**Hand-over after the customer visit: tower CPU air cooler for 4U servers**

The customer builds 4U servers and wants a tower air cooler with its own fans for LGA4677 processors. The chassis airflow alone no longer keeps up. They expect 20,000 coolers a year.

**Heat.** 260 W, continuous, with 35 °C air at the inlet and the processor's lid below 85 °C. If one fan stops, the server may slow down but mustn't shut down. Service life is five years round the clock. The board lies flat.

**Room.** At most 150 mm above the processor's lid and 110 mm wide, because memory stands on both sides. Along the airflow there are 85 mm ahead of the processor's centre and 55 mm behind it. Mass at most 900 g.

**Socket.** The package measures 77.5 mm along the airflow by 56.5 mm across. The customer's socket bracket sits 12 mm above the lid and presses down with 1,500 N. It is held by four M3 screws, 54.6 mm apart across the airflow and 23 mm along it, which reach up to 9 mm below the bracket.

**Power.** One 4-pin PWM fan header, 12 V. The customer has splitter cables. All fans together may take 5 W.

**Service.** A technician swaps a fan from above, by hand, with the cooler in place and no more than 25 N of finger force.

**Safety.** Fan housings and blades to UL 94 V-0.

**Cost.** Factory cost of €32 at this volume.

**Our shop.** We are a mid-sized thermal products maker. We have moulding, wire forming, die casting, CNC turning and milling, presses up to progressive dies, skiving, grinding, reflow and brazing ovens, plating and a small electronics line. Our suppliers cover extrusions, forgings, heat pipes, vapour chambers, motors, magnets, bearings, rubber, cables and fasteners.

## Design

**What 260 W and the memory slots ask for**

1. **Heat and air.** The lid may rise 50 K above the inlet air, so the whole path gets 50 / 260 = 0.19 K/W. If the air may warm by 15 K, it takes 260 / (1.15 × 1,005 × 15) = 0.015 m³/s, or 54 m³/h, through the fins.

2. **Fan size.** A 120 mm fan breaks the 110 mm width. An 80 mm fan has only (80/92)² = 76% of the frontal area of a 92 mm one. I take the standard 92 × 25 format with holes on an 82.5 mm square. Its stator is wound for 97 m³/h free flow, which leaves 43 m³/h to lose to the fins' resistance.

**Two fans between 85 mm and 55 mm**

3. **Number of fans.** One fan fails the stopped-fan need, so there are two at 1.68 W each. A third behind the cooler would bring the power to 5.04 W and reach about 75 mm behind the processor's centre. Both are over the limit.

4. **Two stacks.** U-shaped pipes need room for their bends, which puts their legs 62 mm apart. One stack round both rows of legs, with 16.5 mm of fin outside each row, would be 95 mm deep, and a fan at its rear would again end about 75 mm behind centre. I split it into two stacks of 33 mm. The second fan goes into the 29 mm gap: fan, stack, fan, stack. The cooler then reaches 75.4 mm ahead and 47.5 mm behind.

**From the lid into the pipes**

5. **Pipes.** Bought 6 mm pipes with a sintered wick carry 65 W each. Three carry 195 W, too little; four carry 260 W, with no margin. Each has two upright legs, so a leg takes 260 / 8 = 33 W. A vapour chamber would spread the heat better, but the cost aim rules it out.

6. **Bends.** With a 15 mm bend radius and legs 62 mm apart, 62 − 2 × 15 = 32 mm of each pipe lies straight in the base. The pipes lie 6.5 mm apart there and fan out to x = ±9.6 and ±27.3 mm, which spreads the heat across the fins.

7. **Base.** Copper, 55 × 71 × 4.5 mm. The grooves leave 1.95 mm of copper under the pipes. Four side notches clear the tips of the bracket's screws.

8. **Cover.** It takes the 1,500 N past the pipes. Beside the grooves, its 33 mm bridge rests on about 900 mm² of base: 1,500 / 900 = 1.7 MPa. Over the pipes it is a roof at least 3.95 mm thick that spans 25.6 mm. With the whole load spread on it, the roof sees 1,500 × 25.6 / 8 / (33 × 3.95² / 6) = 56 MPa. All at mid-span, it would give 112 MPa. Aluminium 6063-T6 yields at about 170 MPa, so it is strong enough for both, and cheaper and lighter than copper. Its M3 threads are 6.8 mm deep.

**Fins within 900 g**

9. **Material.** There are 94 fins of about 2,860 mm² and 0.4 mm thickness. In copper they alone weigh 2,860 × 0.4 × 94 × 0.0089 = 960 g; in aluminium 1050 about 290 g. Aluminium also serves the cost.

10. **Pitch.** Each stack has 47 fins at 1.95 mm, so the air gap is 1.55 mm. Both stacks together have 2 × 2,860 × 94 = 0.54 m² of fin surface. The stacks start at 33.4 mm, just above the pipe bends, and end at 125 mm. The pipes' sealed tips end at 132 mm.

**A fan that comes off by hand**

11. **Clips.** Screws need a tool, and a 0.4 mm fin holds no thread. Each fan gets two clips of 1 mm stainless spring wire. They hook into its front corner holes and snap behind a lip in the fins' side groove. Each hook pulls with 2 N, 8 N a fan. The wire sees 2 N × 32 mm / (π × 1³ / 32) = 650 MPa, about a third of the 1,900 MPa at which hard 301 wire breaks.

12. **Pads.** Each frame has eight silicone corner pads. The four at its rear keep it 1 mm off the fins and grip them by friction. The fan weighs about 1 N, so 1 / 8 = 0.13 of friction holds it.

**Five years on a level shaft**

13. **Bearing.** Two ball bearings a fan would be the safer choice for life, but the cost aim favours one oil-soaked sintered bronze sleeve, 9.5 mm long. A 2.97 mm shaft in its 3 mm bore has 0.03 mm of play. An oil cover and the tube's closed end keep the oil in.

14. **Thrust.** The air pulls the rotor toward the inlet with an estimated 0.2 N. A magnet behind the shaft's tip pulls it back with about 0.8 N, on to a PET pad. A split nylon washer in the shaft's groove stops the rotor from coming out and leaves 0.5 mm of end play.

15. **Motor.** One winding on four poles, switched by a Hall latch through a full bridge, keeps the board simple. The gap under each shoe narrows from 0.8 to 0.45 mm the way the rotor turns, so that the rotor rests past its dead point.

16. **Impeller and frame.** Both are PBT-GF30 V0, for UL 94 V-0. The blades end at a radius of 43 mm in a bore of 43.7 mm or more, so they clear it by at least 0.7 mm.

**Making it at 20,000 a year**

- **Fins:** 1.88 million a year pay for a progressive die that also locks them together. It wants flanges on straight edges and shallow collars.
- **Base:** blanked from strip and grooved on the mill, with stock left on the contact face.
- **Cover:** sawn from one extruded section; seat and pipe grooves are milled in one set-up.
- **Frame:** moulded round the bearing tube, with four corner slides for the waist between the flanges.
- **Impeller:** moulded round shaft and rotor shell, which the mould holds on one axis. Its blades don't overlap along the axis, so they need no slides.
- **Bearing tube:** turned brass, with the seats of sleeve and stator cut in one chucking.
- **Shaft:** headed, knurled, hardened, ground and polished.
- **Rotor shell, oil cover, thrust pad:** press work.
- **Pads and clips:** compression moulding and a CNC wire bender.
- **Driver board:** FR4, reflowed on our electronics line.
- **Bought:** heat pipes, wound stators, magnets, sleeves, lock washers, leads and plugs.

**Putting it together**

1. Thread the pipes into the cover from below, outer ones first; add solder paste and the base.
2. Slide both stacks down the legs, lay paste along the collars with a needle, and solder everything in one pass. Cover and fins are nickel plated beforehand, so that solder wets them.
3. Cut the contact face flat, which takes out the bow from soldering, and nickel plate the base.
4. Glue the thrust magnet into the back of each tube. Put thrust pad, washer, sleeve and oil cover in from the front, and stake the mouth.
5. Solder stator and lead to the board and glue the stator on the tube. Lay the lead along its strut.
6. Glue the magnet ring into the rotor, balance it, and push the shaft home until the washer snaps in.
7. Fit pads and clips. Lower the middle fan, then the front fan, and pull the clips over the lips.

**Check against the brief**

- **Lid below 85 °C at 260 W:** to be tested. The pipes are rated for just 260 W, and the middle ones may get more than their share, so they need a higher rating; I estimate 15.5 l/s through the fins. The drops from lid to air must still be summed against the 50 K.
- **One fan stopped:** to be tested. I estimate that the air then warms by about 21 K at full heat. How far the processor must slow down has to be worked out.
- **Five years:** to be tested. The sleeve is the risk: unless it lasts 43,800 h in the middle fan's warmed air, ball bearings must replace it.
- **Height 150 mm:** met, 132 mm at the pipe tips.
- **Width 110 mm:** met, 96.4 mm over the clips.
- **85 mm ahead, 55 mm behind:** met, 75.4 and 47.5 mm.
- **900 g:** met. The mass budget is 769 g; I estimate that the pieces as sized come to about 800 g, 600 in the sink and 100 in each fan.
- **Bracket, 1,500 N:** met, 1.7 MPa between cover and base and 56 to 112 MPa in the cover, against 170. Its top is at 12 mm and its threads are 54.6 × 23 mm apart.
- **Fan power 5 W:** met, 3.4 W; the two plugs share the header through the customer's splitter cable.
- **Hand swap, 25 N:** to be tested. I estimate 14 N.
- **UL 94 V-0:** not shown yet. The grade of frame and impeller must be listed V-0 at their thinnest walls, about 0.5 mm at the blades' leading edges; otherwise grade or edges must change.
- **€32:** not costed; parts, labour and tools must be added up before release. Aluminium fins and cover, bought pipes and sleeve bearings serve it.

**Trade-offs and open points**

- Only 32 mm of each pipe lies straight in the 71 mm base, so heat from its ends must first travel along the copper.
- From rest a fan may need up to about 55% duty, so the server would have to start it at full duty. The customer has yet to say whether it can; if not, the driver board needs a start pulse of its own.
- Friction carries the fans, so shipping shock needs a test with the fans on. If they slip, the frames need a stop against the fins.
- A clip being opened reaches an estimated 1,000 MPa, so repeated swaps need a test too.

design.py (build123d, millimetres) builds the pieces and their assembly, and ends with product, the parts list, where each made piece names the folder of its shop programs. Its other words: bodies: what moves as one, the first standing still; joins: how the copies of a body hold; joints: a tree, each at 0 in the pose drawn; flexible: thin and springy; cables: drawn only; order: each copy with the way it comes from, and how far; show: about six seconds of the product at work; set: formed after fitting; part_of: the larger machine; yearly: how many are made in a year; spec: the ratings, loads, sizes and flows of such a product; tools: tool points with their payload.

FILE: design.py
"""Dual-tower 4U CPU cooler: four heat pipes, two fin stacks, two 92 mm PWM fans on wire clips."""
from math import radians, sin, tan

from build123d import *


# Base: its underside bears on the lid of an LGA4677 processor (package 77.5 x 56.5)
# The paste and the socket's kit (bracket, nuts, anti-tilt wires), which clamps it there, are left off
BASE_W, BASE_L, BASE_T, BASE_R = 55, 71, 4.5, 1.2
NOTCH_D, NOTCH_X = 5, 28  # room for the tips of the bracket's screws
SCREW_D, SCREW_X, SCREW_Y = 3, 27.3, 11.5  # M3 for the socket's bracket

# Heat pipes: bought ready bent, with their wick and water sealed in
PIPE_D, PIPE_Z, PIPE_BEND, PIPE_TOP = 6, 5, 15, 132
GROOVE_D, GROOVE_PITCH = 6.1, 6.5
GROOVE_X = [GROOVE_PITCH * (i - 1.5) for i in range(4)]
INNER_X, INNER_LEAN = 9.6, 14
OUTER_X, OUTER_LEAN = 27.3, 38
TIP_D, TIP_L, NECK_L = 3.2, 3.5, 2.5
TOWER_Y = 31

# Cover
COVER_W, COVER_Z, COVER_TOP, COVER_R = 69, 3.2, 12, 2
REBATE_W, RELIEF_D = BASE_W + 0.6, 1
SADDLE_Z = 6.6  # tips of the ridges between the grooves over the pipes
SPOT_D, SPOT_Z = 6, 5.2  # spot faces under the threads, so that drill and tap miss the rebate's step
BAY_W, BRIDGE_L, BAY_R = 42, 33, 3.5
SLOT_W, SLOT_X = 12, 29

# Fin stack
FIN_W, FIN_L, FIN_T, FIN_PITCH, FINS = 95, 33, 0.4, 1.95, 47
FIN_HOLE, FIN_HOLES = 6.1, [(x, 0) for x in (-OUTER_X, -INNER_X, INNER_X, OUTER_X)]
FEED_W, FEED_Y = 2, 4  # each collar has an ear, down which a needle lays solder paste along the pipe
SIDE_X, ROOT_Y = 43.5, 9.4  # floor of the dovetail that takes the clip
LIP_X, LIP_Y, WING_Y = 46.6, 7, 12.5
FIN_FLANGES = [(-6, -3.4), (-2.6, 2.6), (3.4, 6)]  # between them two rows of dovetail locks hook fin to fin; they are drawn as plain windows
AXIS_Z = 80  # height of the fans' axis and of the middle fin
STACK_TOP = AXIS_Z + (FINS - 1) / 2 * FIN_PITCH + FIN_T / 2

# Fan frame, standard fan 92 x 25. Fan pieces have z along the shaft, from the outlet face to the inlet
FAN, FAN_T, FAN_PITCH, FAN_HOLE = 91.5, 25, 82.5, 4.4  # the pads stand proud of the frame
FLANGE_T, FRAME_EDGE, DRAFT, ROOT_R = 4.4, 0.3, 0.8, 0.8
SLOPE, LEAN = tan(radians(DRAFT)), 0.1  # draft of deep walls, and of short ones
THROAT_R, THROAT_Z, FLARE_Z, FLAT_R = 43.7, 3.5, 17, 44
OUTLET_R = 47.3
STEPS, INLET_R, INLET_STEP = 3, 45, (1.1, 1.2)
WAIST_R, WAIST_STEP = 46, (0.7, 1.7)
DIMPLES, DIMPLE_ROWS, DIMPLE_R, DIMPLE_DEEP = 36, (9, 12, 15), 4, 0.15
STRUTS, STRUT_ANGLE, STRUT_OFFSET = 4, 227, 15.3
STRUT_W, STRUT_BACK, STRUT_RIDGE, STRUT_H = 3, 2.6, 0.8, 5
DISH_R, DISH_H, DISH_T = 17.3, 5.2, 1.6
TABS, TAB_W, TAB_T = [(9, 14), (24, 28.5)], 6, 1.3  # they keep the lead off the blades
CHANNEL_W, CHANNEL_START, CHANNEL_EXIT = 5, -1.5, 48.5  # way of the lead to the corner
CHANNEL_Y = STRUT_OFFSET - STRUT_W / 2 - CHANNEL_W / 2 - 0.1
SLIT_W = 2  # opens the dish's wall, so that the lead is laid in from the side with its plug on
KEY_W, KEY_NOTCH = 1.6, 2  # a rib in the dish and a notch in the board set the lead's holes over the channel
GRIP_W = 1.8  # slit in the rim that pinches the wires, two by two, and takes a pull off their solder

# Corner pads, about the fan's hole
PAD_T, PAD_OUT, PAD_IN, PAD_CUT, PAD_R, PAD_HOLE, SKIRT_T = 1, 5, 8, 5.2, 4.5, 6.2, 1.4
PAD_EDGE = 0.6
PEGS, PEG_D, PEG_HEAD, PEG_HEAD_H = [(-1, -6), (-6, -1)], 2.4, 3.4, 1.6

# Bearing tube and what it holds
STATOR_BORE, GLUE_PLAY = 10, 0.06  # glued, so that the stator doesn't squeeze the bearing
TUBE_D, TUBE_TOP, TUBE_FOOT_D, STATOR_Z, TUBE_CHAMFER = STATOR_BORE - GLUE_PLAY, 17, 11.5, 8.5, 0.3
TUBE_KEY_D, TUBE_KEY, DISH_BOSS_D = 10.5, (1.5, 3), 15  # the frame is moulded round the knurled foot and into this groove
MAGNET_D, MAGNET_H, POCKET_D, FLOOR_Z = 5, 3, 5.1, 3.5  # it pulls the shaft on to the thrust pad with 0.8 N, against 0.2 N from the air; a larger one biases the Hall latch
THRUST_D, THRUST_T, WELL_D = 4.2, 0.5, 4.5
WASHER_D, WASHER_HOLE, WASHER_T, WASHER_SPLIT = 5.5, 2.5, 0.5, 0.3
WASHER_Z, RECESS_D = 5.6, 6.2  # the washer floats here, with room to open over the shaft's tip
SEAT_Z, SEAT_D, SEAT_CHAMFER = 6.3, 7, 0.2
SLEEVE_D, SLEEVE_BORE, SLEEVE_L = SEAT_D + 0.03, 3, 9.5  # bought sized and soaked in oil; pressed in on a mandrel that keeps its bore
FLUTES, FLUTE_ANGLE, FLUTE_R = 4, 45, 0.5  # oil runs back along them
OIL_Z, OIL_SEAT_D, OIL_D, OIL_HOLE, OIL_T = 16.2, 8.4, 8.3, 3.4, 0.5
STAKE_D, STAKE_STOCK = 7.8, 0.1  # the tube's mouth is staked over the oil cover
SHAFT_D, SHAFT_L, KNURL_D, KNURL_L = 2.97, 17.7, 3.2, 4.2  # the hub is moulded round the knurl
SHAFT_NECK_D, SHAFT_NECK, SHAFT_TIP = 2.2, (1.3, 2.5), 0.9
SHAFT_Z = FLOOR_Z + THRUST_T

# Motor and its board
SHELL_D, SHELL_H, SHELL_T, SHELL_R = 27, 14, 0.5, 1.5  # the mould centres shell and shaft, and the hub is moulded round both
SHELL_Z, SHELL_HOLE = 7.4, 5  # the hub's boss grips the edge of this hole
RING_D, RING_BORE, RING_H = SHELL_D - 2 * SHELL_T - 0.05, 23, SHELL_H - SHELL_T - SHELL_R  # it seats on the shell's corner, flush with its mouth
STATOR_D, STATOR_HUB_D, STATOR_H, CORE_H, POLE_W, SHOE_T, SHOE_GAP = 22.2, 12.4, 8, 5, 3, 1.2, 3
SHOE_SHIFT = 0.3  # each shoe's face is off centre: the gap narrows from 0.8 to 0.45 the way the rotor turns, so that it rests past its dead point
POLES, COIL_W, COIL_CORNER, COIL_R, ARM_T = 4, 6.4, 1.5, (6, 9.3), 1
PINS, PIN_D, PIN_HOLE, LEG_D = [(-9.5, 0), (9.5, 0), (0, -8.3)], 0.6, 0.8, 1.6  # both ends of the winding, and a blind pin that keys the board
BOARD_D, BOARD_BORE, BOARD_T, BOARD_Z, BOARD_ANGLE = 29, 12.4, 0.8, 4, 32
WIRE_D, WIRE_HOLE, WIRE_PITCH, WIRE_Y = 1, 0.8, 2, -11.5
WIRE_X = [WIRE_PITCH * (1.5 - i) for i in range(4)]
PLUG, PLUG_PITCH, PLUG_R = (4.4, 12.7, 10.2), 2.54, 51  # 4-pin PWM fan plug for the Y-cable; the header's tab (Molex 47053) stands 2.3 from the pins
PLUG_RIB, PLUG_KEY, PLUG_SOCKET = 0.8, 6.4, 1  # the ribs straddle the header's tab at pins 1 to 3

# Impeller
HUB_R, HUB_FOOT_R, HUB_Z, HUB_TOP, HUB_EDGE = 15.4, 16, 6, 23, 1.2
HUB_T = HUB_TOP - SHELL_Z - SHELL_H
BOSS_D, RELIEF_R = 6.4, 14.9
GATE_D, GATE_DIMPLE, MARK_D, MARK_AT, DENT = 1.5, 3, 2.2, (-1.8, -10), 0.3
BLADES, BLADE_ANGLE, TIP_R, BLEND_R = 7, 66, 43, 2
LEAD_Z, TRAIL_Z = 21.3, 7
BLADE_ROWS = [  # station, leading edge, trailing edge, camber, thickness
    (12, 6.3, -4, 0.55, 1.5),
    (20, 6.7, -8.3, 0.5, 1.25),
    (28, 8.7, -10, 0.45, 1.1),
    (36, 12.7, -8.5, 0.4, 1),
    (44, 16, -4.3, 0.35, 0.9),
]
AEROFOIL = [(0, 0.6), (0.08, 1.3), (0.3, 2), (0.65, 2), (1, 1.1)]  # share of the chord, height
TIP_CORNERS = [((35.5, 13), (40, 12.6), (42.4, 8.5)), ((39.5, -7.2), (41.8, -5.4), (43, -2.5))]  # arcs that round the tip
FLOW_ARCS, FLOW_W, FLOW_DEEP = [(37, -10, 11), (38.8, -8, 11), (40.6, -6, 11)], 0.7, 0.2  # flow channels near the tip: radius, start, sweep

# Fan clip
CLIP_D, CLIP_BEND, CLIP_X, CLIP_HOOK_X, CLIP_HOOK_Z = 1, 2, 47.7, 42.4, 21.3
CLIP_HOOK_Y = 41.6  # outward in its hole, since the hook swings 2 inward when the loop is drawn over the lip
CLIP_TOE = 2.2  # it catches behind the flange and keeps the clip on a loose fan
CLIP_FRONT = FAN_T + PAD_T + CLIP_D / 2 - 0.1  # it presses into the pad
CLIP_SEAT_X, CLIP_SEAT_Y, CLIP_SEAT_Z = 44.05, 10.3, -9.15  # the straight seat bears on the edges of the fins' lips
CLIP_HEEL = 2  # sets the next bend back, clear of its fin
CLIP_KNEE_Y, CLIP_LOOP_Y = 7.5 * FIN_PITCH + 0.1, 2.5 * FIN_PITCH  # the wire passes between two fins
CLIP_HALF = [  # corners from toe to finger loop, and the degrees that each is bent further when free: a hook pulls with 2 N
    (CLIP_HOOK_X, CLIP_HOOK_Y + CLIP_TOE, CLIP_HOOK_Z - CLIP_TOE, 0),
    (CLIP_HOOK_X, CLIP_HOOK_Y, CLIP_HOOK_Z, 0),
    (FAN_PITCH / 2, CLIP_HOOK_Y, CLIP_FRONT, 0),
    (CLIP_X, CLIP_HOOK_Y, CLIP_FRONT, 0),
    (46.8, 40, 17.5, 0),
    (CLIP_X, CLIP_KNEE_Y, 5, 6),
    (CLIP_SEAT_X, CLIP_KNEE_Y, CLIP_SEAT_Z - CLIP_HEEL, -4),
    (CLIP_SEAT_X, CLIP_SEAT_Y, CLIP_SEAT_Z, 0),
    (CLIP_SEAT_X, CLIP_LOOP_Y, CLIP_SEAT_Z, 4),
    (CLIP_X, CLIP_LOOP_Y, -17.5, -4),
]
CLIP_CORNERS = CLIP_HALF + [(x, -y, z, free) for x, y, z, free in reversed(CLIP_HALF)]

ON_FLOOR = (Align.CENTER, Align.CENTER, Align.MIN)


def bent_rod(corners, d, bend):
    """Round stock through the corners, with one bend radius."""
    corners = [Vector(c) for c in corners]
    with BuildPart() as rod:
        with BuildLine() as path:
            at = corners[0]
            for before, corner, after in zip(corners, corners[1:], corners[2:]):
                come, go = (corner - before).normalized(), (after - corner).normalized()
                cut = bend * tan(radians(come.get_angle(go)) / 2)
                Line(at, corner - come * cut)
                at = corner + go * cut
                TangentArc(corner - come * cut, at, tangent=come)
            Line(at, corners[-1])
        with BuildSketch(Plane(corners[0], z_dir=corners[1] - corners[0])):
            Circle(d / 2)
        sweep(path=path.wire())
    return rod.part


def outline(corners):
    """A face through the corners (x, y); a third number rounds that corner."""
    with BuildSketch() as face:
        Polygon(*[corner[:2] for corner in corners], align=None)
        for x, y, r in (corner for corner in corners if len(corner) == 3):
            fillet(face.vertices().sort_by_distance((x, y, 0))[0], r)
    return face.sketch


def turned(profile):
    """A profile of (r, z), revolved about z."""
    section = outline(profile)
    with BuildPart() as body:
        with BuildSketch(Plane.XZ):
            add(section)
        revolve(axis=Axis.Z)
    return body.part


def ring(outside, bore, height):
    with BuildPart() as body:
        Cylinder(outside / 2, height, align=ON_FLOOR)
        Hole(bore / 2)
    return body.part


def stairs(r, z, run, rise):
    """Steps that widen from (r, z), each with a sloping tread and riser."""
    return [(r + run * (i + a), z + rise * (i + b)) for i in range(STEPS) for a, b in ((0, 0), (0.75, 0.15))] + [(r + run * STEPS, z + rise * STEPS)]


def make_base():
    with BuildPart() as base:
        with BuildSketch():
            RectangleRounded(BASE_W, BASE_L, BASE_R)
            with GridLocations(2 * NOTCH_X, 2 * SCREW_Y, 2, 2):
                Circle(NOTCH_D / 2, mode=Mode.SUBTRACT)
        extrude(amount=BASE_T)
        with BuildSketch(Plane.XZ):
            with Locations([(x, PIPE_Z) for x in GROOVE_X]):
                Circle(GROOVE_D / 2)
        extrude(amount=BASE_L, both=True, mode=Mode.SUBTRACT)
    return base.part


def cover_section():
    with BuildSketch() as section:
        with Locations((0, COVER_Z)):
            Rectangle(COVER_W, COVER_TOP - COVER_Z, align=(Align.CENTER, Align.MIN))
        fillet(section.vertices().group_by(Axis.Y)[-1], COVER_R)
        Rectangle(REBATE_W, 2 * BASE_T, mode=Mode.SUBTRACT)
        Rectangle(3 * GROOVE_PITCH, 2 * SADDLE_Z, mode=Mode.SUBTRACT)
        with Locations((REBATE_W / 2, BASE_T), (-REBATE_W / 2, BASE_T)):
            Circle(RELIEF_D / 2, mode=Mode.SUBTRACT)
    return section.sketch


def make_cover():
    with BuildPart() as cover:
        with BuildSketch(Plane.XZ):
            add(cover_section())
            with Locations([(x, PIPE_Z) for x in GROOVE_X]):
                Circle(GROOVE_D / 2, mode=Mode.SUBTRACT)
                Rectangle(GROOVE_D, GROOVE_D, align=(Align.CENTER, Align.MAX), mode=Mode.SUBTRACT)
        extrude(amount=BASE_L / 2, both=True)
        with BuildSketch():
            with GridLocations(0, BRIDGE_L + BASE_L, 1, 2):
                RectangleRounded(BAY_W, BASE_L, BAY_R)
            with GridLocations(2 * SLOT_X + COVER_W, 0, 2, 1):
                RectangleRounded(COVER_W, SLOT_W, BAY_R)
            with GridLocations(2 * SCREW_X, 2 * SCREW_Y, 2, 2):
                Circle(SCREW_D / 2)
        extrude(amount=COVER_TOP, mode=Mode.SUBTRACT)
        with GridLocations(2 * SCREW_X, 2 * SCREW_Y, 2, 2):
            Cylinder(SPOT_D / 2, SPOT_Z, align=ON_FLOOR, mode=Mode.SUBTRACT)
    return cover.part


def heat_pipe(groove_x, leg_x, lean):
    knee_z = PIPE_Z + (leg_x - groove_x) / tan(radians(lean))
    neck_z = PIPE_TOP - TIP_L - NECK_L
    leg = [(leg_x, TOWER_Y, neck_z), (leg_x, TOWER_Y, knee_z), (groove_x, TOWER_Y, PIPE_Z)]
    with BuildPart() as tip:
        Cone(PIPE_D / 2, TIP_D / 2, NECK_L, align=ON_FLOOR)
        Cylinder(TIP_D / 2, NECK_L + TIP_L, align=ON_FLOOR)
        fillet(tip.edges().sort_by(Axis.Z)[-1], 0.4 * TIP_D)
    with BuildPart() as pipe:
        add(bent_rod(leg + [(x, -y, z) for x, y, z in reversed(leg)], PIPE_D, PIPE_BEND))
        with Locations((leg_x, TOWER_Y, neck_z), (leg_x, -TOWER_Y, neck_z)):
            add(tip.part)
    return pipe.part


def make_inner_heat_pipe():
    return heat_pipe(GROOVE_X[2], INNER_X, INNER_LEAN)


def make_outer_heat_pipe():
    return heat_pipe(GROOVE_X[3], OUTER_X, OUTER_LEAN)


def fin_outline():
    """Corners of a fin as (x, y, radius)."""
    wing = [(SIDE_X, ROOT_Y, 0.4), (LIP_X, LIP_Y, 0.3), (FIN_W / 2, WING_Y, 10), (FIN_W / 2, FIN_L / 2, 1)]
    half = wing + [(-x, y, r) for x, y, r in reversed(wing)]
    return half + [(-x, -y, r) for x, y, r in half]


def keyhole(wall=0):
    """A pipe's hole with its ear, or the outside of the collar round them."""
    with BuildSketch() as hole:
        Circle(FIN_HOLE / 2 + wall)
        SlotCenterPoint((0, FEED_Y / 2), (0, FEED_Y), FEED_W + 2 * wall)
        fillet(hole.vertices().filter_by_position(Axis.Y, FEED_Y / 2, 0.9 * FEED_Y), 2 * FIN_T - wall)
    return hole.sketch


def make_fin_stack():
    with BuildSketch() as fin:
        add(outline(fin_outline()))
        with Locations(FIN_HOLES):
            add(keyhole(), mode=Mode.SUBTRACT)
    with BuildPart() as stack:
        with BuildSketch():  # collars and side flanges run on from fin to fin
            with Locations(FIN_HOLES):
                add(keyhole(FIN_T))
                add(keyhole(), mode=Mode.SUBTRACT)
            for start, end in FIN_FLANGES:
                with Locations((0, (start + end) / 2)), GridLocations(2 * SIDE_X - FIN_T, 0, 2, 1):
                    Rectangle(FIN_T, end - start)
        extrude(amount=FINS * FIN_PITCH)
        plate = extrude(fin.sketch, amount=FIN_T, mode=Mode.PRIVATE)
        with Locations([(0, 0, i * FIN_PITCH) for i in range(FINS)]):
            add(plate)
    return stack.part


def frame_body():
    """The frame's outside: two flanges, set back under the pads, and the round waist between them."""
    flat = FAN_PITCH - 2 * PAD_IN
    corner = FAN_PITCH + 2 * (PAD_OUT - SKIRT_T)
    steps = stairs(WAIST_R, FLANGE_T + STEPS * WAIST_STEP[1], WAIST_STEP[0], -WAIST_STEP[1])
    rear = steps + [(steps[-1][0] + 20, FLANGE_T - 20 * SLOPE)]
    with BuildPart() as body:
        with BuildSketch():
            RectangleRounded(corner, corner, PAD_R - SKIRT_T)
            Rectangle(FAN, flat)
            Rectangle(flat, FAN)
        extrude(amount=FAN_T)
        chamfer([edge for edge in body.edges() if edge.length > 2 * FAN_T], FRAME_EDGE)
        add(turned(rear + [(r, FAN_T - z) for r, z in reversed(rear)]), mode=Mode.SUBTRACT)
    return body.part


def bore_r(z):
    return THROAT_R + (z - THROAT_Z) * SLOPE


def air_way():
    """The bore with its stepped inlet, flattened at the four sides, less the struts."""
    inlet = stairs(INLET_R, FAN_T - STEPS * INLET_STEP[1], *INLET_STEP)
    with BuildPart() as way:
        with BuildSketch(Plane.XY.offset(THROAT_Z)) as flats:
            Rectangle(2 * FLAT_R, 2 * FLAT_R)
        extrude(flats.sketch, amount=FAN_T - THROAT_Z, taper=-DRAFT)
        extrude(flats.sketch, amount=THROAT_Z, dir=(0, 0, -1), taper=-DRAFT)
        add(turned([(0, 0), (OUTLET_R, 0), (THROAT_R, THROAT_Z), (bore_r(FLARE_Z), FLARE_Z), *inlet, (0, FAN_T)]), mode=Mode.INTERSECT)
        with PolarLocations(0, STRUTS, STRUT_ANGLE):
            add(strut(), mode=Mode.SUBTRACT)
    return way.part


def strut():
    side = [(STRUT_BACK / 2, 0), (STRUT_W / 2, THROAT_Z), (STRUT_RIDGE / 2, STRUT_H)]
    with BuildPart() as bar:
        with BuildSketch(Plane.YZ), Locations((STRUT_OFFSET, 0)):
            Polygon(*side, *[(-y, z) for y, z in reversed(side)], align=None)
        extrude(amount=FAN / 2)
        Hole(DISH_R - DISH_T / 2)
    return bar.part


def motor_dish():
    with BuildPart() as dish:
        add(turned([
            (0, 0), (DISH_R - LEAN, 0), (DISH_R, THROAT_Z), (DISH_R - LEAN, DISH_H), (DISH_R - DISH_T, DISH_H), (DISH_R - DISH_T - LEAN, DISH_T, ROOT_R),
            (DISH_BOSS_D / 2 + LEAN, DISH_T, ROOT_R), (DISH_BOSS_D / 2, BOARD_Z), (0, BOARD_Z),
        ]))
        with BuildSketch(Plane.XY.rotated((0, 0, BOARD_ANGLE)).offset(DISH_H)):
            SlotCenterPoint((BOARD_D / 2 + KEY_W / 2, 0), (BOARD_D / 2, 0), KEY_W)
        extrude(amount=DISH_T / 2 - DISH_H, taper=-DRAFT)
    return dish.part


def lead_way():
    """A channel in the outlet face beside one strut, slits through the dish's wall and the rim, and a notch through the flange."""
    along_strut = Plane.XY.rotated((0, 0, STRUT_ANGLE))
    with BuildPart() as channel:
        for start, length, y, width, depth in (
            (CHANNEL_START, TABS[1][0] - CHANNEL_START, CHANNEL_Y, CHANNEL_W, THROAT_Z), (TABS[0][0], DISH_R - TABS[0][0], CHANNEL_Y - CHANNEL_W / 2, SLIT_W, DISH_H),
            (DISH_R, FAN, CHANNEL_Y, GRIP_W, THROAT_Z), (CHANNEL_EXIT, FAN, CHANNEL_Y, CHANNEL_W, FLANGE_T),
        ):
            with BuildSketch(along_strut), Locations((start, y)):
                Rectangle(length, width, align=(Align.MIN, Align.CENTER))
            extrude(amount=depth, taper=2)
    return channel.part


def tube_outside(length):
    top, foot, key, (low, high) = TUBE_D / 2, TUBE_FOOT_D / 2, TUBE_KEY_D / 2, TUBE_KEY
    return turned([
        (0, 0), (foot, 0), (foot, low), (key, low), (key, high), (foot, high), (foot, STATOR_Z), (top, STATOR_Z),
        (top, length - TUBE_CHAMFER), (top - TUBE_CHAMFER, length), (0, length),
    ])

def open_tube(length):
    """The bearing tube before it is staked."""
    with BuildPart() as tube:
        add(tube_outside(length))
        for d, floor in ((WELL_D, FLOOR_Z), (RECESS_D, WASHER_Z), (SEAT_D, SEAT_Z), (OIL_SEAT_D, OIL_Z)):
            with Locations((0, 0, floor)):
                Cylinder(d / 2, TUBE_TOP, align=ON_FLOOR, mode=Mode.SUBTRACT)
        chamfer(tube.edges().filter_by_position(Axis.Z, OIL_Z, OIL_Z).sort_by(SortBy.RADIUS)[0], SEAT_CHAMFER)
        Cylinder(POCKET_D / 2, MAGNET_H, align=ON_FLOOR, mode=Mode.SUBTRACT)
    return tube.part


def make_bearing_tube():
    with BuildPart() as tube:
        add(open_tube(TUBE_TOP))
        with Locations((0, 0, OIL_Z + OIL_T)):
            add(ring(OIL_SEAT_D, STAKE_D, TUBE_TOP - OIL_Z - OIL_T))
    return tube.part


def make_fan_frame():
    with BuildPart() as frame:
        add(frame_body())
        add(air_way(), mode=Mode.SUBTRACT)
        add(motor_dish())
        add(tube_outside(TUBE_TOP), mode=Mode.SUBTRACT)
        with BuildSketch(Plane.XY.rotated((0, 0, STRUT_ANGLE)).offset(THROAT_Z)):
            for start, end in TABS:
                with Locations((start, STRUT_OFFSET)):
                    Rectangle(end - start, TAB_W + STRUT_W / 2, align=(Align.MIN, Align.MAX))
            Circle(DISH_R - DISH_T / 2, mode=Mode.SUBTRACT)
        extrude(amount=TAB_T)
        add(lead_way(), mode=Mode.SUBTRACT)
        for face in (Plane.XY, Plane((0, 0, FAN_T), x_dir=(1, 0, 0), z_dir=(0, 0, -1))):
            with BuildSketch(face), PolarLocations(0, 4), Locations((FAN_PITCH / 2, FAN_PITCH / 2)):
                Circle(FAN_HOLE / 2)
                with Locations(PEGS):
                    Circle(PEG_D / 2 + 0.05)
            extrude(amount=FLANGE_T, taper=DRAFT, mode=Mode.SUBTRACT)
        for row, z in enumerate(DIMPLE_ROWS):
            with Locations((0, 0, z)), PolarLocations(bore_r(z) + DIMPLE_DEEP - DIMPLE_R, DIMPLES, (row + 0.5) * 180 / DIMPLES):
                Sphere(DIMPLE_R, rotation=(0, 0, 180), mode=Mode.SUBTRACT)
    return frame.part


def make_corner_pad():
    nose = -FLANGE_T - PEG_HEAD_H
    peg = [(0, 0), (PEG_D / 2, 0), (PEG_D / 2, -FLANGE_T), (PEG_HEAD / 2, -FLANGE_T), (PEG_HEAD / 2, nose, PEG_D / 2), (0, nose)]
    plate = outline([(PAD_OUT, PAD_OUT, PAD_R), (-PAD_IN, PAD_OUT), (-PAD_IN, PAD_CUT - PAD_IN, PAD_T), (PAD_CUT - PAD_IN, -PAD_IN, PAD_T), (PAD_OUT, -PAD_IN)])
    with BuildPart() as pad:
        with BuildSketch(Plane.XY.offset(-FLANGE_T)):
            add(plate)
        extrude(amount=FLANGE_T + PAD_T)
        fillet(pad.faces().sort_by(Axis.Z)[-1].edges(), PAD_EDGE)
        with BuildSketch(), Locations((PAD_OUT - SKIRT_T, PAD_OUT - SKIRT_T)):
            RectangleRounded(FAN, FAN, PAD_R - SKIRT_T, align=Align.MAX)
        extrude(amount=-FLANGE_T, mode=Mode.SUBTRACT)
        Hole(PAD_HOLE / 2)
        with Locations(PEGS):
            add(turned(peg))
    return pad.part


def camber_point(row, share, side=0):
    """(y, z) on a blade's section: on its middle line, or on its inlet (1) or outlet (-1) face."""
    _, lead, trail, camber, thick = row
    height = dict(AEROFOIL)[share] * thick if side else 0
    return lead + (trail - lead) * share, LEAD_Z + (TRAIL_Z - LEAD_Z) * share * (1 - camber + camber * share) + side * height / 2


def blade():
    with BuildPart() as body:
        for row in BLADE_ROWS:
            with BuildSketch(Plane.YZ.offset(row[0])):
                with BuildLine():
                    upper, lower = (Spline([camber_point(row, share, side) for share, _ in AEROFOIL]) for side in (1, -1))
                    Line(upper @ 0, lower @ 0)
                    Line(upper @ 1, lower @ 1)
                make_face()
        loft()
        with BuildSketch():
            Circle(TIP_R)
            Circle(RELIEF_R - 0.4, mode=Mode.SUBTRACT)
            for start, middle, end in TIP_CORNERS:
                with BuildLine():
                    ThreePointArc(start, middle, end)
                    Polyline(end, (2 * middle[0], 8 * middle[1]), start)
                make_face(mode=Mode.SUBTRACT)
        extrude(amount=FAN_T, mode=Mode.INTERSECT)
    with BuildPart() as channels:
        with BuildSketch():
            for r, start, span in FLOW_ARCS:
                SlotArc(Edge.make_circle(r, start_angle=start, end_angle=start + span), FLOW_W)
        extrude(amount=FAN_T)
        add(Pos(0, 0, -FLOW_DEEP) * body.part, mode=Mode.SUBTRACT)
    return body.part - channels.solids().sort_by(Axis.Z)[-len(FLOW_ARCS):]


def blended_blade():
    """The blade with a blend at its root, which ends at the blade's edges so that the mould can part there."""
    (x0, lead0, trail0, *_), (x1, lead1, trail1, *_) = BLADE_ROWS[:2]
    plain = blade()
    with BuildPart() as body:
        Cylinder(RELIEF_R - 0.05, FAN_T, rotation=(0, 0, 180), align=ON_FLOOR)
        add(plain)
        fillet(body.edges(Select.NEW), BLEND_R)
        with BuildSketch(Plane.XY.offset(HUB_Z)):
            Polygon((x0, lead0 + 0.1), (x0, trail0 - 0.1), (x1, trail1 - 0.2), (x1, -TIP_R), (FAN, 0), (x1, TIP_R), (x1, lead1 + 0.1), align=None)
            Circle(RELIEF_R - 0.4, mode=Mode.SUBTRACT)
        extrude(amount=HUB_TOP - HUB_Z - HUB_EDGE / 2, mode=Mode.INTERSECT)
    return body.part


def blade_shadow():
    """All that lies behind a blade's middle line, down to the hub's rim."""
    with BuildPart() as body:
        for row in BLADE_ROWS:
            with BuildSketch(Plane.YZ.offset(row[0])):
                with BuildLine():
                    line = Spline([camber_point(row, share) for share in (-0.02, 0.3, 0.65, 1.02)])
                    Polyline(line @ 1, ((line @ 1).X - 0.05, HUB_Z - 1), ((line @ 0).X + 0.15, HUB_Z - 1), line @ 0)
                make_face()
        loft()
    return body.part


def make_impeller():
    ceiling, bore = HUB_TOP - HUB_T, SHELL_D / 2
    boss_z, one_blade = SHAFT_Z + SHAFT_L - KNURL_L, blended_blade()
    with BuildPart() as relief:  # behind the blades the hub's draft runs the other way
        add(blade_shadow())
        with Locations((0, 0, HUB_Z - 2)):
            Cone(RELIEF_R, HUB_R - 0.05, HUB_TOP - HUB_Z + 2, align=ON_FLOOR, mode=Mode.SUBTRACT)
    with BuildPart() as impeller:
        add(turned([
            (0, HUB_TOP), (0, boss_z), (BOSS_D / 2, boss_z), (BOSS_D / 2 + LEAN, ceiling - SHELL_T), (SHELL_HOLE / 2, ceiling - SHELL_T), (SHELL_HOLE / 2, ceiling),
            (bore, ceiling, SHELL_R + SHELL_T), (bore, SHELL_Z), (bore + LEAN, HUB_Z), (HUB_FOOT_R, HUB_Z), (HUB_R, HUB_TOP, HUB_EDGE),
        ]))
        with PolarLocations(0, BLADES, BLADE_ANGLE):
            add(relief.part, mode=Mode.SUBTRACT)
            add(one_blade)
        with BuildSketch(Plane.XY.offset(HUB_TOP)):
            Circle(GATE_DIMPLE / 2)
            Circle(GATE_D / 2, mode=Mode.SUBTRACT)
            with Locations(MARK_AT):
                Circle(MARK_D / 2)
        extrude(amount=-DENT, mode=Mode.SUBTRACT)
        with Locations((0, 0, SHAFT_Z)):
            add(make_shaft(), mode=Mode.SUBTRACT)
    return impeller.part


def make_shaft():
    r, neck, (low, high), knurl_z = SHAFT_D / 2, SHAFT_NECK_D / 2, SHAFT_NECK, SHAFT_L - KNURL_L
    with BuildPart() as shaft:
        with BuildSketch(Plane.XZ):
            with BuildLine():
                TangentArc((0, 0), (r, SHAFT_TIP), tangent=(1, 0))
                Polyline((r, SHAFT_TIP), (r, low), (neck, low), (neck, high), (r, high), (r, knurl_z), (KNURL_D / 2, knurl_z), (KNURL_D / 2, SHAFT_L), (0, SHAFT_L), (0, 0))
            make_face()
        revolve(axis=Axis.Z)
    return shaft.part


def make_rotor_shell():
    with BuildPart() as shell:
        Cylinder(SHELL_D / 2, SHELL_H, align=ON_FLOOR)
        fillet(shell.edges().sort_by(Axis.Z)[-1], SHELL_R + SHELL_T)
        offset(amount=-SHELL_T, openings=shell.faces().sort_by(Axis.Z)[0])
        Hole(SHELL_HOLE / 2)
    return shell.part


def make_sleeve_bearing():
    with BuildPart() as sleeve:
        Cylinder(SLEEVE_D / 2, SLEEVE_L, align=ON_FLOOR)
        Hole(SLEEVE_BORE / 2)
        chamfer(sleeve.edges().filter_by(GeomType.CIRCLE), SEAT_CHAMFER)
        with PolarLocations(SLEEVE_D / 2, FLUTES, FLUTE_ANGLE):
            Hole(FLUTE_R)
    return sleeve.part


def make_lock_washer():
    with BuildPart() as washer:
        with BuildSketch():
            Circle(WASHER_D / 2)
            Circle(WASHER_HOLE / 2, mode=Mode.SUBTRACT)
            Rectangle(WASHER_D, WASHER_SPLIT, align=(Align.MIN, Align.CENTER), mode=Mode.SUBTRACT)
        extrude(amount=WASHER_T)
    return washer.part


def make_thrust_pad():
    with BuildPart() as pad:
        Cylinder(THRUST_D / 2, THRUST_T, align=ON_FLOOR)
    return pad.part


def make_oil_cover():
    return ring(OIL_D, OIL_HOLE, OIL_T)


def make_preload_magnet():
    with BuildPart() as magnet:
        Cylinder(MAGNET_D / 2, MAGNET_H, align=ON_FLOOR)
        chamfer(magnet.edges().filter_by(GeomType.CIRCLE), 0.15)
    return magnet.part


def make_magnet_ring():
    return ring(RING_D, RING_BORE, RING_H)


def make_wound_stator():
    core_z, board_top = (STATOR_H - CORE_H) / 2, BOARD_Z + BOARD_T - STATOR_Z
    with BuildSketch() as pole:
        with Locations((0, SHOE_SHIFT)):
            Circle(STATOR_D / 2 - 0.7 * SHOE_SHIFT)
        Circle(STATOR_D / 2 - SHOE_T, mode=Mode.SUBTRACT)
        with Locations((SHOE_GAP / 2 / sin(radians(45)), 0)):
            Polygon((0, 0), (STATOR_D, -STATOR_D), (STATOR_D, STATOR_D), align=None, mode=Mode.INTERSECT)
        Rectangle((STATOR_D - SHOE_T) / 2, POLE_W, align=(Align.MIN, Align.CENTER))
    with BuildPart() as stator:
        with BuildSketch(Plane.XY.offset(core_z)), PolarLocations(0, POLES, 45):
            add(pole.sketch)
        extrude(amount=CORE_H)
        Cylinder(STATOR_HUB_D / 2, STATOR_H, align=ON_FLOOR)
        with BuildSketch():  # arms of the lower insulator, which carry the pins
            for pin in PINS:
                SlotCenterPoint(Vector(pin) / 2, pin, LEG_D + 0.2)
        extrude(amount=ARM_T)
        Hole(STATOR_BORE / 2)
        with Locations((0, 0, board_top)), Locations(PINS):
            Cylinder(LEG_D / 2, -board_top, align=ON_FLOOR)
            Cylinder(PIN_D / 2, 2 * BOARD_T + 2)
        with BuildSketch(*[Plane.YZ.rotated((0, 0, 45 + 90 * i)).offset(COIL_R[0]) for i in range(POLES)]), Locations((0, STATOR_H / 2)):
            RectangleRounded(COIL_W, STATOR_H, COIL_CORNER)
        extrude(amount=COIL_R[1] - COIL_R[0])
    return stator.part


def make_driver_board():
    with BuildPart() as board:
        add(ring(BOARD_D, BOARD_BORE, BOARD_T))
        with Locations(PINS):
            Hole(PIN_HOLE / 2)
        with Locations([(x, WIRE_Y) for x in WIRE_X]):
            Hole(WIRE_HOLE / 2)
        with Locations((BOARD_D / 2, 0)):
            Hole(KEY_NOTCH / 2)
    return board.part


def make_fan_plug():
    with BuildPart() as plug:
        Box(*PLUG)
        with Locations([(PLUG[0] / 2, 0, (PLUG_PITCH + side * PLUG_KEY) / 2) for side in (-1, 1)]):
            Box(2 * PLUG_RIB, PLUG[1], PLUG_RIB)
        with BuildSketch(Plane.XZ.offset(PLUG[1] / 2)), GridLocations(0, PLUG_PITCH, 1, 4):
            Rectangle(PLUG_SOCKET, PLUG_SOCKET)
        extrude(amount=-PLUG[1] / 2, mode=Mode.SUBTRACT)
    return plug.part


def make_fan_clip():
    return bent_rod([corner[:3] for corner in CLIP_CORNERS], CLIP_D, CLIP_BEND)


TOWERS = (-TOWER_Y, TOWER_Y)
FANS = [Location((0, y - FIN_L / 2 - PAD_T, AXIS_Z), (90, 0, 0)) for y in TOWERS]
SIDES = (Rot(0, 0, 0), Rot(0, 0, 180))
QUARTERS = [Rot(0, 0, 90 * i) for i in range(4)]
PAD_SEATS = (Pos(FAN_PITCH / 2, FAN_PITCH / 2, FAN_T), Pos(FAN_PITCH / 2, FAN_PITCH / 2, 0) * Rot(0, 0, 90) * Rot(180, 0, 0))
STATOR_AT = Location((0, 0, STATOR_Z), (0, 0, BOARD_ANGLE))
BOARD_AT = Location((0, 0, BOARD_Z), (0, 0, BOARD_ANGLE))
PLUG_AT = Rot(0, 0, 225) * Pos(PLUG_R, 0, FAN_T / 2)


def in_fans(piece, *places):
    return [fan * place * piece for fan in FANS for place in places or [Pos()]]


if __name__ == "__main__":
    inner, outer, stack = make_inner_heat_pipe(), make_outer_heat_pipe(), make_fin_stack()
    assembly = Compound(children=[
        Location() * make_base(),  # Base-1
        Location() * make_cover(),  # Cover-1
        *[side * inner for side in SIDES],  # Inner heat pipe
        *[side * outer for side in SIDES],  # Outer heat pipe
        *[side * Location((0, -TOWER_Y, STACK_TOP), (180, 0, 0)) * stack for side in SIDES],  # Fin stack
        *in_fans(make_fan_frame()),  # Fan frame
        *in_fans(make_bearing_tube()),  # Bearing tube
        *in_fans(make_corner_pad(), *[quarter * seat for seat in PAD_SEATS for quarter in QUARTERS]),  # Corner pad
        *in_fans(make_fan_clip(), *SIDES),  # Fan clip
        *in_fans(make_preload_magnet()),  # Preload magnet
        *in_fans(make_thrust_pad(), Pos(0, 0, FLOOR_Z)),  # Thrust pad
        *in_fans(make_lock_washer(), Pos(0, 0, WASHER_Z)),  # Lock washer
        *in_fans(make_sleeve_bearing(), Pos(0, 0, SEAT_Z)),  # Sleeve bearing
        *in_fans(make_oil_cover(), Pos(0, 0, OIL_Z)),  # Oil cover
        *in_fans(make_wound_stator(), STATOR_AT),  # Wound stator
        *in_fans(make_driver_board(), BOARD_AT),  # Driver board
        *in_fans(make_fan_plug(), PLUG_AT),  # Fan plug
        *in_fans(make_impeller()),  # Impeller
        *in_fans(make_shaft(), Pos(0, 0, SHAFT_Z)),  # Shaft
        *in_fans(make_rotor_shell(), Pos(0, 0, SHELL_Z)),  # Rotor shell
        *in_fans(make_magnet_ring(), Pos(0, 0, SHELL_Z)),  # Magnet ring
    ])


def at(place, *point):
    return list((place * Pos(*point)).position)


def way(place, *direction):
    return list((place * Pos(*direction)).position - place.position)


def copies(name, fan, each):
    return [f"{name}-{(fan - 1) * each + i + 1}" for i in range(each)]


def lead(n, fan, i):
    """One of a fan's four wires (ground, 12 V, tachometer, PWM), from the board along the strut to the plug"""
    board, plug, channel = fan * BOARD_AT, fan * PLUG_AT, fan * Rot(0, 0, STRUT_ANGLE)
    side, layer = divmod(i, 2)
    y, z = CHANNEL_Y + (side - 0.5) * (GRIP_W - WIRE_D), THROAT_Z - (layer + 0.5) * WIRE_D
    return {"d": WIRE_D, "finish": "black rubber", "through": [
        ["sink", at(board, WIRE_X[i], WIRE_Y, 0), way(board, 0, 0, -1)],
        ["sink", at(channel, TABS[0][1], y, z), way(channel, 1, 0, 0)],
        ["sink", at(channel, CHANNEL_EXIT - 1, y, z), way(channel, 1, 0, 0)],
        ["sink", at(channel, CHANNEL_EXIT + 1 + layer * WIRE_D, y, FLANGE_T + 1), way(channel, 0, 0, 1)],
        [f"plug {n}", at(plug, 0, PLUG[1] / 2, (1.5 - i) * PLUG_PITCH), way(plug, 0, -1, 0)],
    ]}


def fan_joints(n, fan):
    """The rotor turns in its sleeve; the plug dangles."""
    return [
        {"name": f"fan {n}", "type": "hinge", "on": "sink", "moves": f"rotor {n}", "at": at(fan, 0, 0, FAN_T / 2), "axis": FRONT},
        {"name": f"plug {n}", "type": "ball", "on": "sink", "moves": f"plug {n}", "at": at(fan * PLUG_AT, 0, PLUG[1] / 2, 0), "axis": way(fan * PLUG_AT, 0, 1, 0), "slack": True},
    ]


def fan_joins(n):
    frame, tube, impeller, shell, stator = (f"{name}-{n}" for name in ("Fan frame", "Bearing tube", "Impeller", "Rotor shell", "Wound stator"))
    return [
        [frame, tube, "overmould"], [f"Preload magnet-{n}", tube, "glue"], [f"Sleeve bearing-{n}", tube, "press"], [tube, f"Oil cover-{n}", "stake"],
        [stator, tube, "glue"], [f"Driver board-{n}", stator, "solder"],
        [impeller, f"Shaft-{n}", "overmould"], [impeller, shell, "overmould"], [f"Magnet ring-{n}", shell, "glue"],
        *[[pad, frame, "snap"] for pad in copies("Corner pad", n, 8)],
        # a clip's toes spring behind the front flange, and its seat behind the fins' lip
        *[[clip, held, "snap"] for clip in copies("Fan clip", n, 2) for held in (frame, f"Fin stack-{n}")],
    ]


def put(names, side=None, travel=30):
    return {"put": names, "from": side, "travel": travel} if side else {"put": names}


def fan_order(n):
    pads, clips = copies("Corner pad", n, 8), copies("Fan clip", n, 2)
    return [
        # impeller and frame aren't pushed on: they are moulded round shaft, shell and tube
        # the finished rotor is balanced with putty inside the hub's rim
        {"group": f"rotor {n}", "steps": [put([f"Shaft-{n}"]), put([f"Impeller-{n}"], FRONT), put([f"Rotor shell-{n}"], REAR), put([f"Magnet ring-{n}"], REAR)]},
        {"group": f"motor {n}", "steps": [put([f"Wound stator-{n}"]), put([f"Driver board-{n}"], REAR)]},
        {"group": f"fan {n}", "steps": [
            put([f"Bearing tube-{n}"]), put([f"Fan frame-{n}"], REAR), put([f"Preload magnet-{n}"], REAR),
            *[put([f"{name}-{n}"], FRONT) for name in ("Thrust pad", "Lock washer", "Sleeve bearing", "Oil cover")],
            put([f"@motor {n}"], FRONT), put([f"@rotor {n}"], FRONT), put(pads[:4], FRONT), put(pads[4:], REAR),
            put([f"Fan plug-{n}"], [-1, 0, -1]),  # it comes with the motor and drops between the struts; its lead is laid through both slits
            *[{"put": [clip], "path": [[0, -9.5, 0], [side * 30, 0, 0]]} for clip, side in zip(clips, (1, -1))],
        ]},
        put([f"@fan {n}"], UP, 110),  # with its clips swung out; then they are pulled over the lip
    ]


UP, DOWN, FRONT, REAR = [0, 0, 1], [0, 0, -1], [0, -1, 0], [0, 1, 0]
PIPES = ["Outer heat pipe-1", "Outer heat pipe-2", "Inner heat pipe-1", "Inner heat pipe-2"]
PIPE_PATHS = [[[0, 0, -drop], [side * shift, 0, -fall], [0, 0, -PIPE_TOP]] for drop, shift, fall in ((2, 11, 6), (7, 3, 0)) for side in (-1, 1)]
BEIGE, BROWN = "#e2c3a4 plastic", "#74392c plastic"
product = {
    "name": "Dual-tower 4U CPU air cooler",
    "yearly": 20000,

    "pieces": {
        "Base": {"folder": "base", "material": "copper", "finish": "nickel"},
        "Cover": {"folder": "cover", "material": "aluminium 6063-T6", "finish": "nickel"},
        "Inner heat pipe": {"bought": "heat pipe 6 x 305, sintered wick, 65 W, bent to a U", "material": "copper", "finish": "nickel", "grams": 27},
        "Outer heat pipe": {"bought": "heat pipe 6 x 315, sintered wick, 65 W, bent to a U", "material": "copper", "finish": "nickel", "grams": 28},
        "Fin stack": {"folder": "fin_stack", "material": "aluminium 1050-H14", "finish": "nickel"},
        "Fan frame": {"folder": "fan_frame", "material": "PBT-GF30 V0", "finish": BEIGE},
        "Bearing tube": {"folder": "bearing_tube", "material": "brass C260", "finish": "brass", "set": True},
        "Corner pad": {"folder": "corner_pad", "material": "silicone", "finish": BROWN},
        "Fan clip": {"folder": "fan_clip", "material": "stainless spring steel 301", "finish": "stainless steel", "flexible": True},
        "Preload magnet": {"bought": "MAGNET 5x3"},
        "Thrust pad": {"folder": "thrust_pad", "material": "PET", "finish": "black plastic"},
        "Lock washer": {"bought": "split lock washer 2.5 x 5.5 x 0.5", "material": "PA6", "finish": "white plastic", "grams": 0.01, "flexible": True},
        "Sleeve bearing": {"bought": "sintered bronze bush 3 x 7 x 9.5 for fans, fluted, soaked in oil", "material": "sintered bronze", "finish": "bronze", "grams": 1.9},
        "Oil cover": {"folder": "oil_cover", "material": "brass C260", "finish": "brass"},
        # flow and pressure are those of the whole fan, for which the stator is wound
        "Wound stator": {"bought": "fan 92 x 25 motor stator, four poles with tapered gap, one winding, 12 V 1.68 W 57 CFM 35 Pa", "material": "electrical steel and copper", "finish": "copper", "grams": 10},
        "Driver board": {"folder": "driver_board", "material": "FR4", "finish": "green"},
        "Fan plug": {"bought": "4-pin PWM fan plug, 2.54 pitch", "material": "PA6", "finish": "black plastic", "grams": 0.8},
        "Impeller": {"folder": "impeller", "material": "PBT-GF30 V0", "finish": BROWN},
        "Shaft": {"folder": "shaft", "material": "stainless steel 420", "finish": "stainless steel"},
        "Rotor shell": {"folder": "rotor_shell", "material": "steel DC01", "finish": "zinc steel"},
        "Magnet ring": {"bought": "bonded ferrite magnet ring 25.95 x 23 x 12, 4 poles", "material": "ferrite", "finish": "dark grey plastic", "grams": 5.3},
    },
    "bodies": {
        "sink": ["Base-1"],
        **{f"rotor {n}": [f"{name}-{n}" for name in ("Impeller", "Shaft", "Rotor shell", "Magnet ring")] for n in (1, 2)},
        **{f"plug {n}": [f"Fan plug-{n}"] for n in (1, 2)},
    },
    "joins": [  # the sink is soldered in one pass, with tin-bismuth on copper and nickel; its contact face is cut afterwards
        ["Cover-1", "Base-1", "solder"],
        *[[pipe, other, "solder"] for pipe in PIPES for other in ("Base-1", "Cover-1", "Fin stack-1", "Fin stack-2")],
        *fan_joins(1), *fan_joins(2),
    ],
    "joints": [joint for n, fan in enumerate(FANS, 1) for joint in fan_joints(n, fan)],
    "cables": [lead(n, fan, i) for n, fan in enumerate(FANS, 1) for i in range(len(WIRE_X))],
    "order": [
        put(["Cover-1"]), *[{"put": [pipe], "path": path} for pipe, path in zip(PIPES, PIPE_PATHS)], put(["Base-1"], DOWN),
        put(["Fin stack-1", "Fin stack-2"], UP, 105), *fan_order(2), *fan_order(1),
    ],
    "show": [{"move": {"fan 1": 2160, "fan 2": 2160}, "seconds": 6, "steady": True}],
    "part_of": "4U server",
    "spec": {
        "size": [96.4, 123, PIPE_TOP], "grams": 769,
        "volts": 12, "watts": 3.4,
        "mates": [["Fan frame-1", "fan 92"], ["Cover-1", "M3"]],
        "air": {"in": FRONT, "watts": 260, "rise": 15, "inlet": 35},  # 33 W to each of eight upright pipe legs
        "loads": [{"on": "Cover-1", "newtons": 1500, "way": DOWN}],  # the socket's clamp
        "swap": {"pull": UP, "grip": "Fin stack-1", "tools": True},  # after the fans are unclipped and the kit's four nuts undone
    },
}
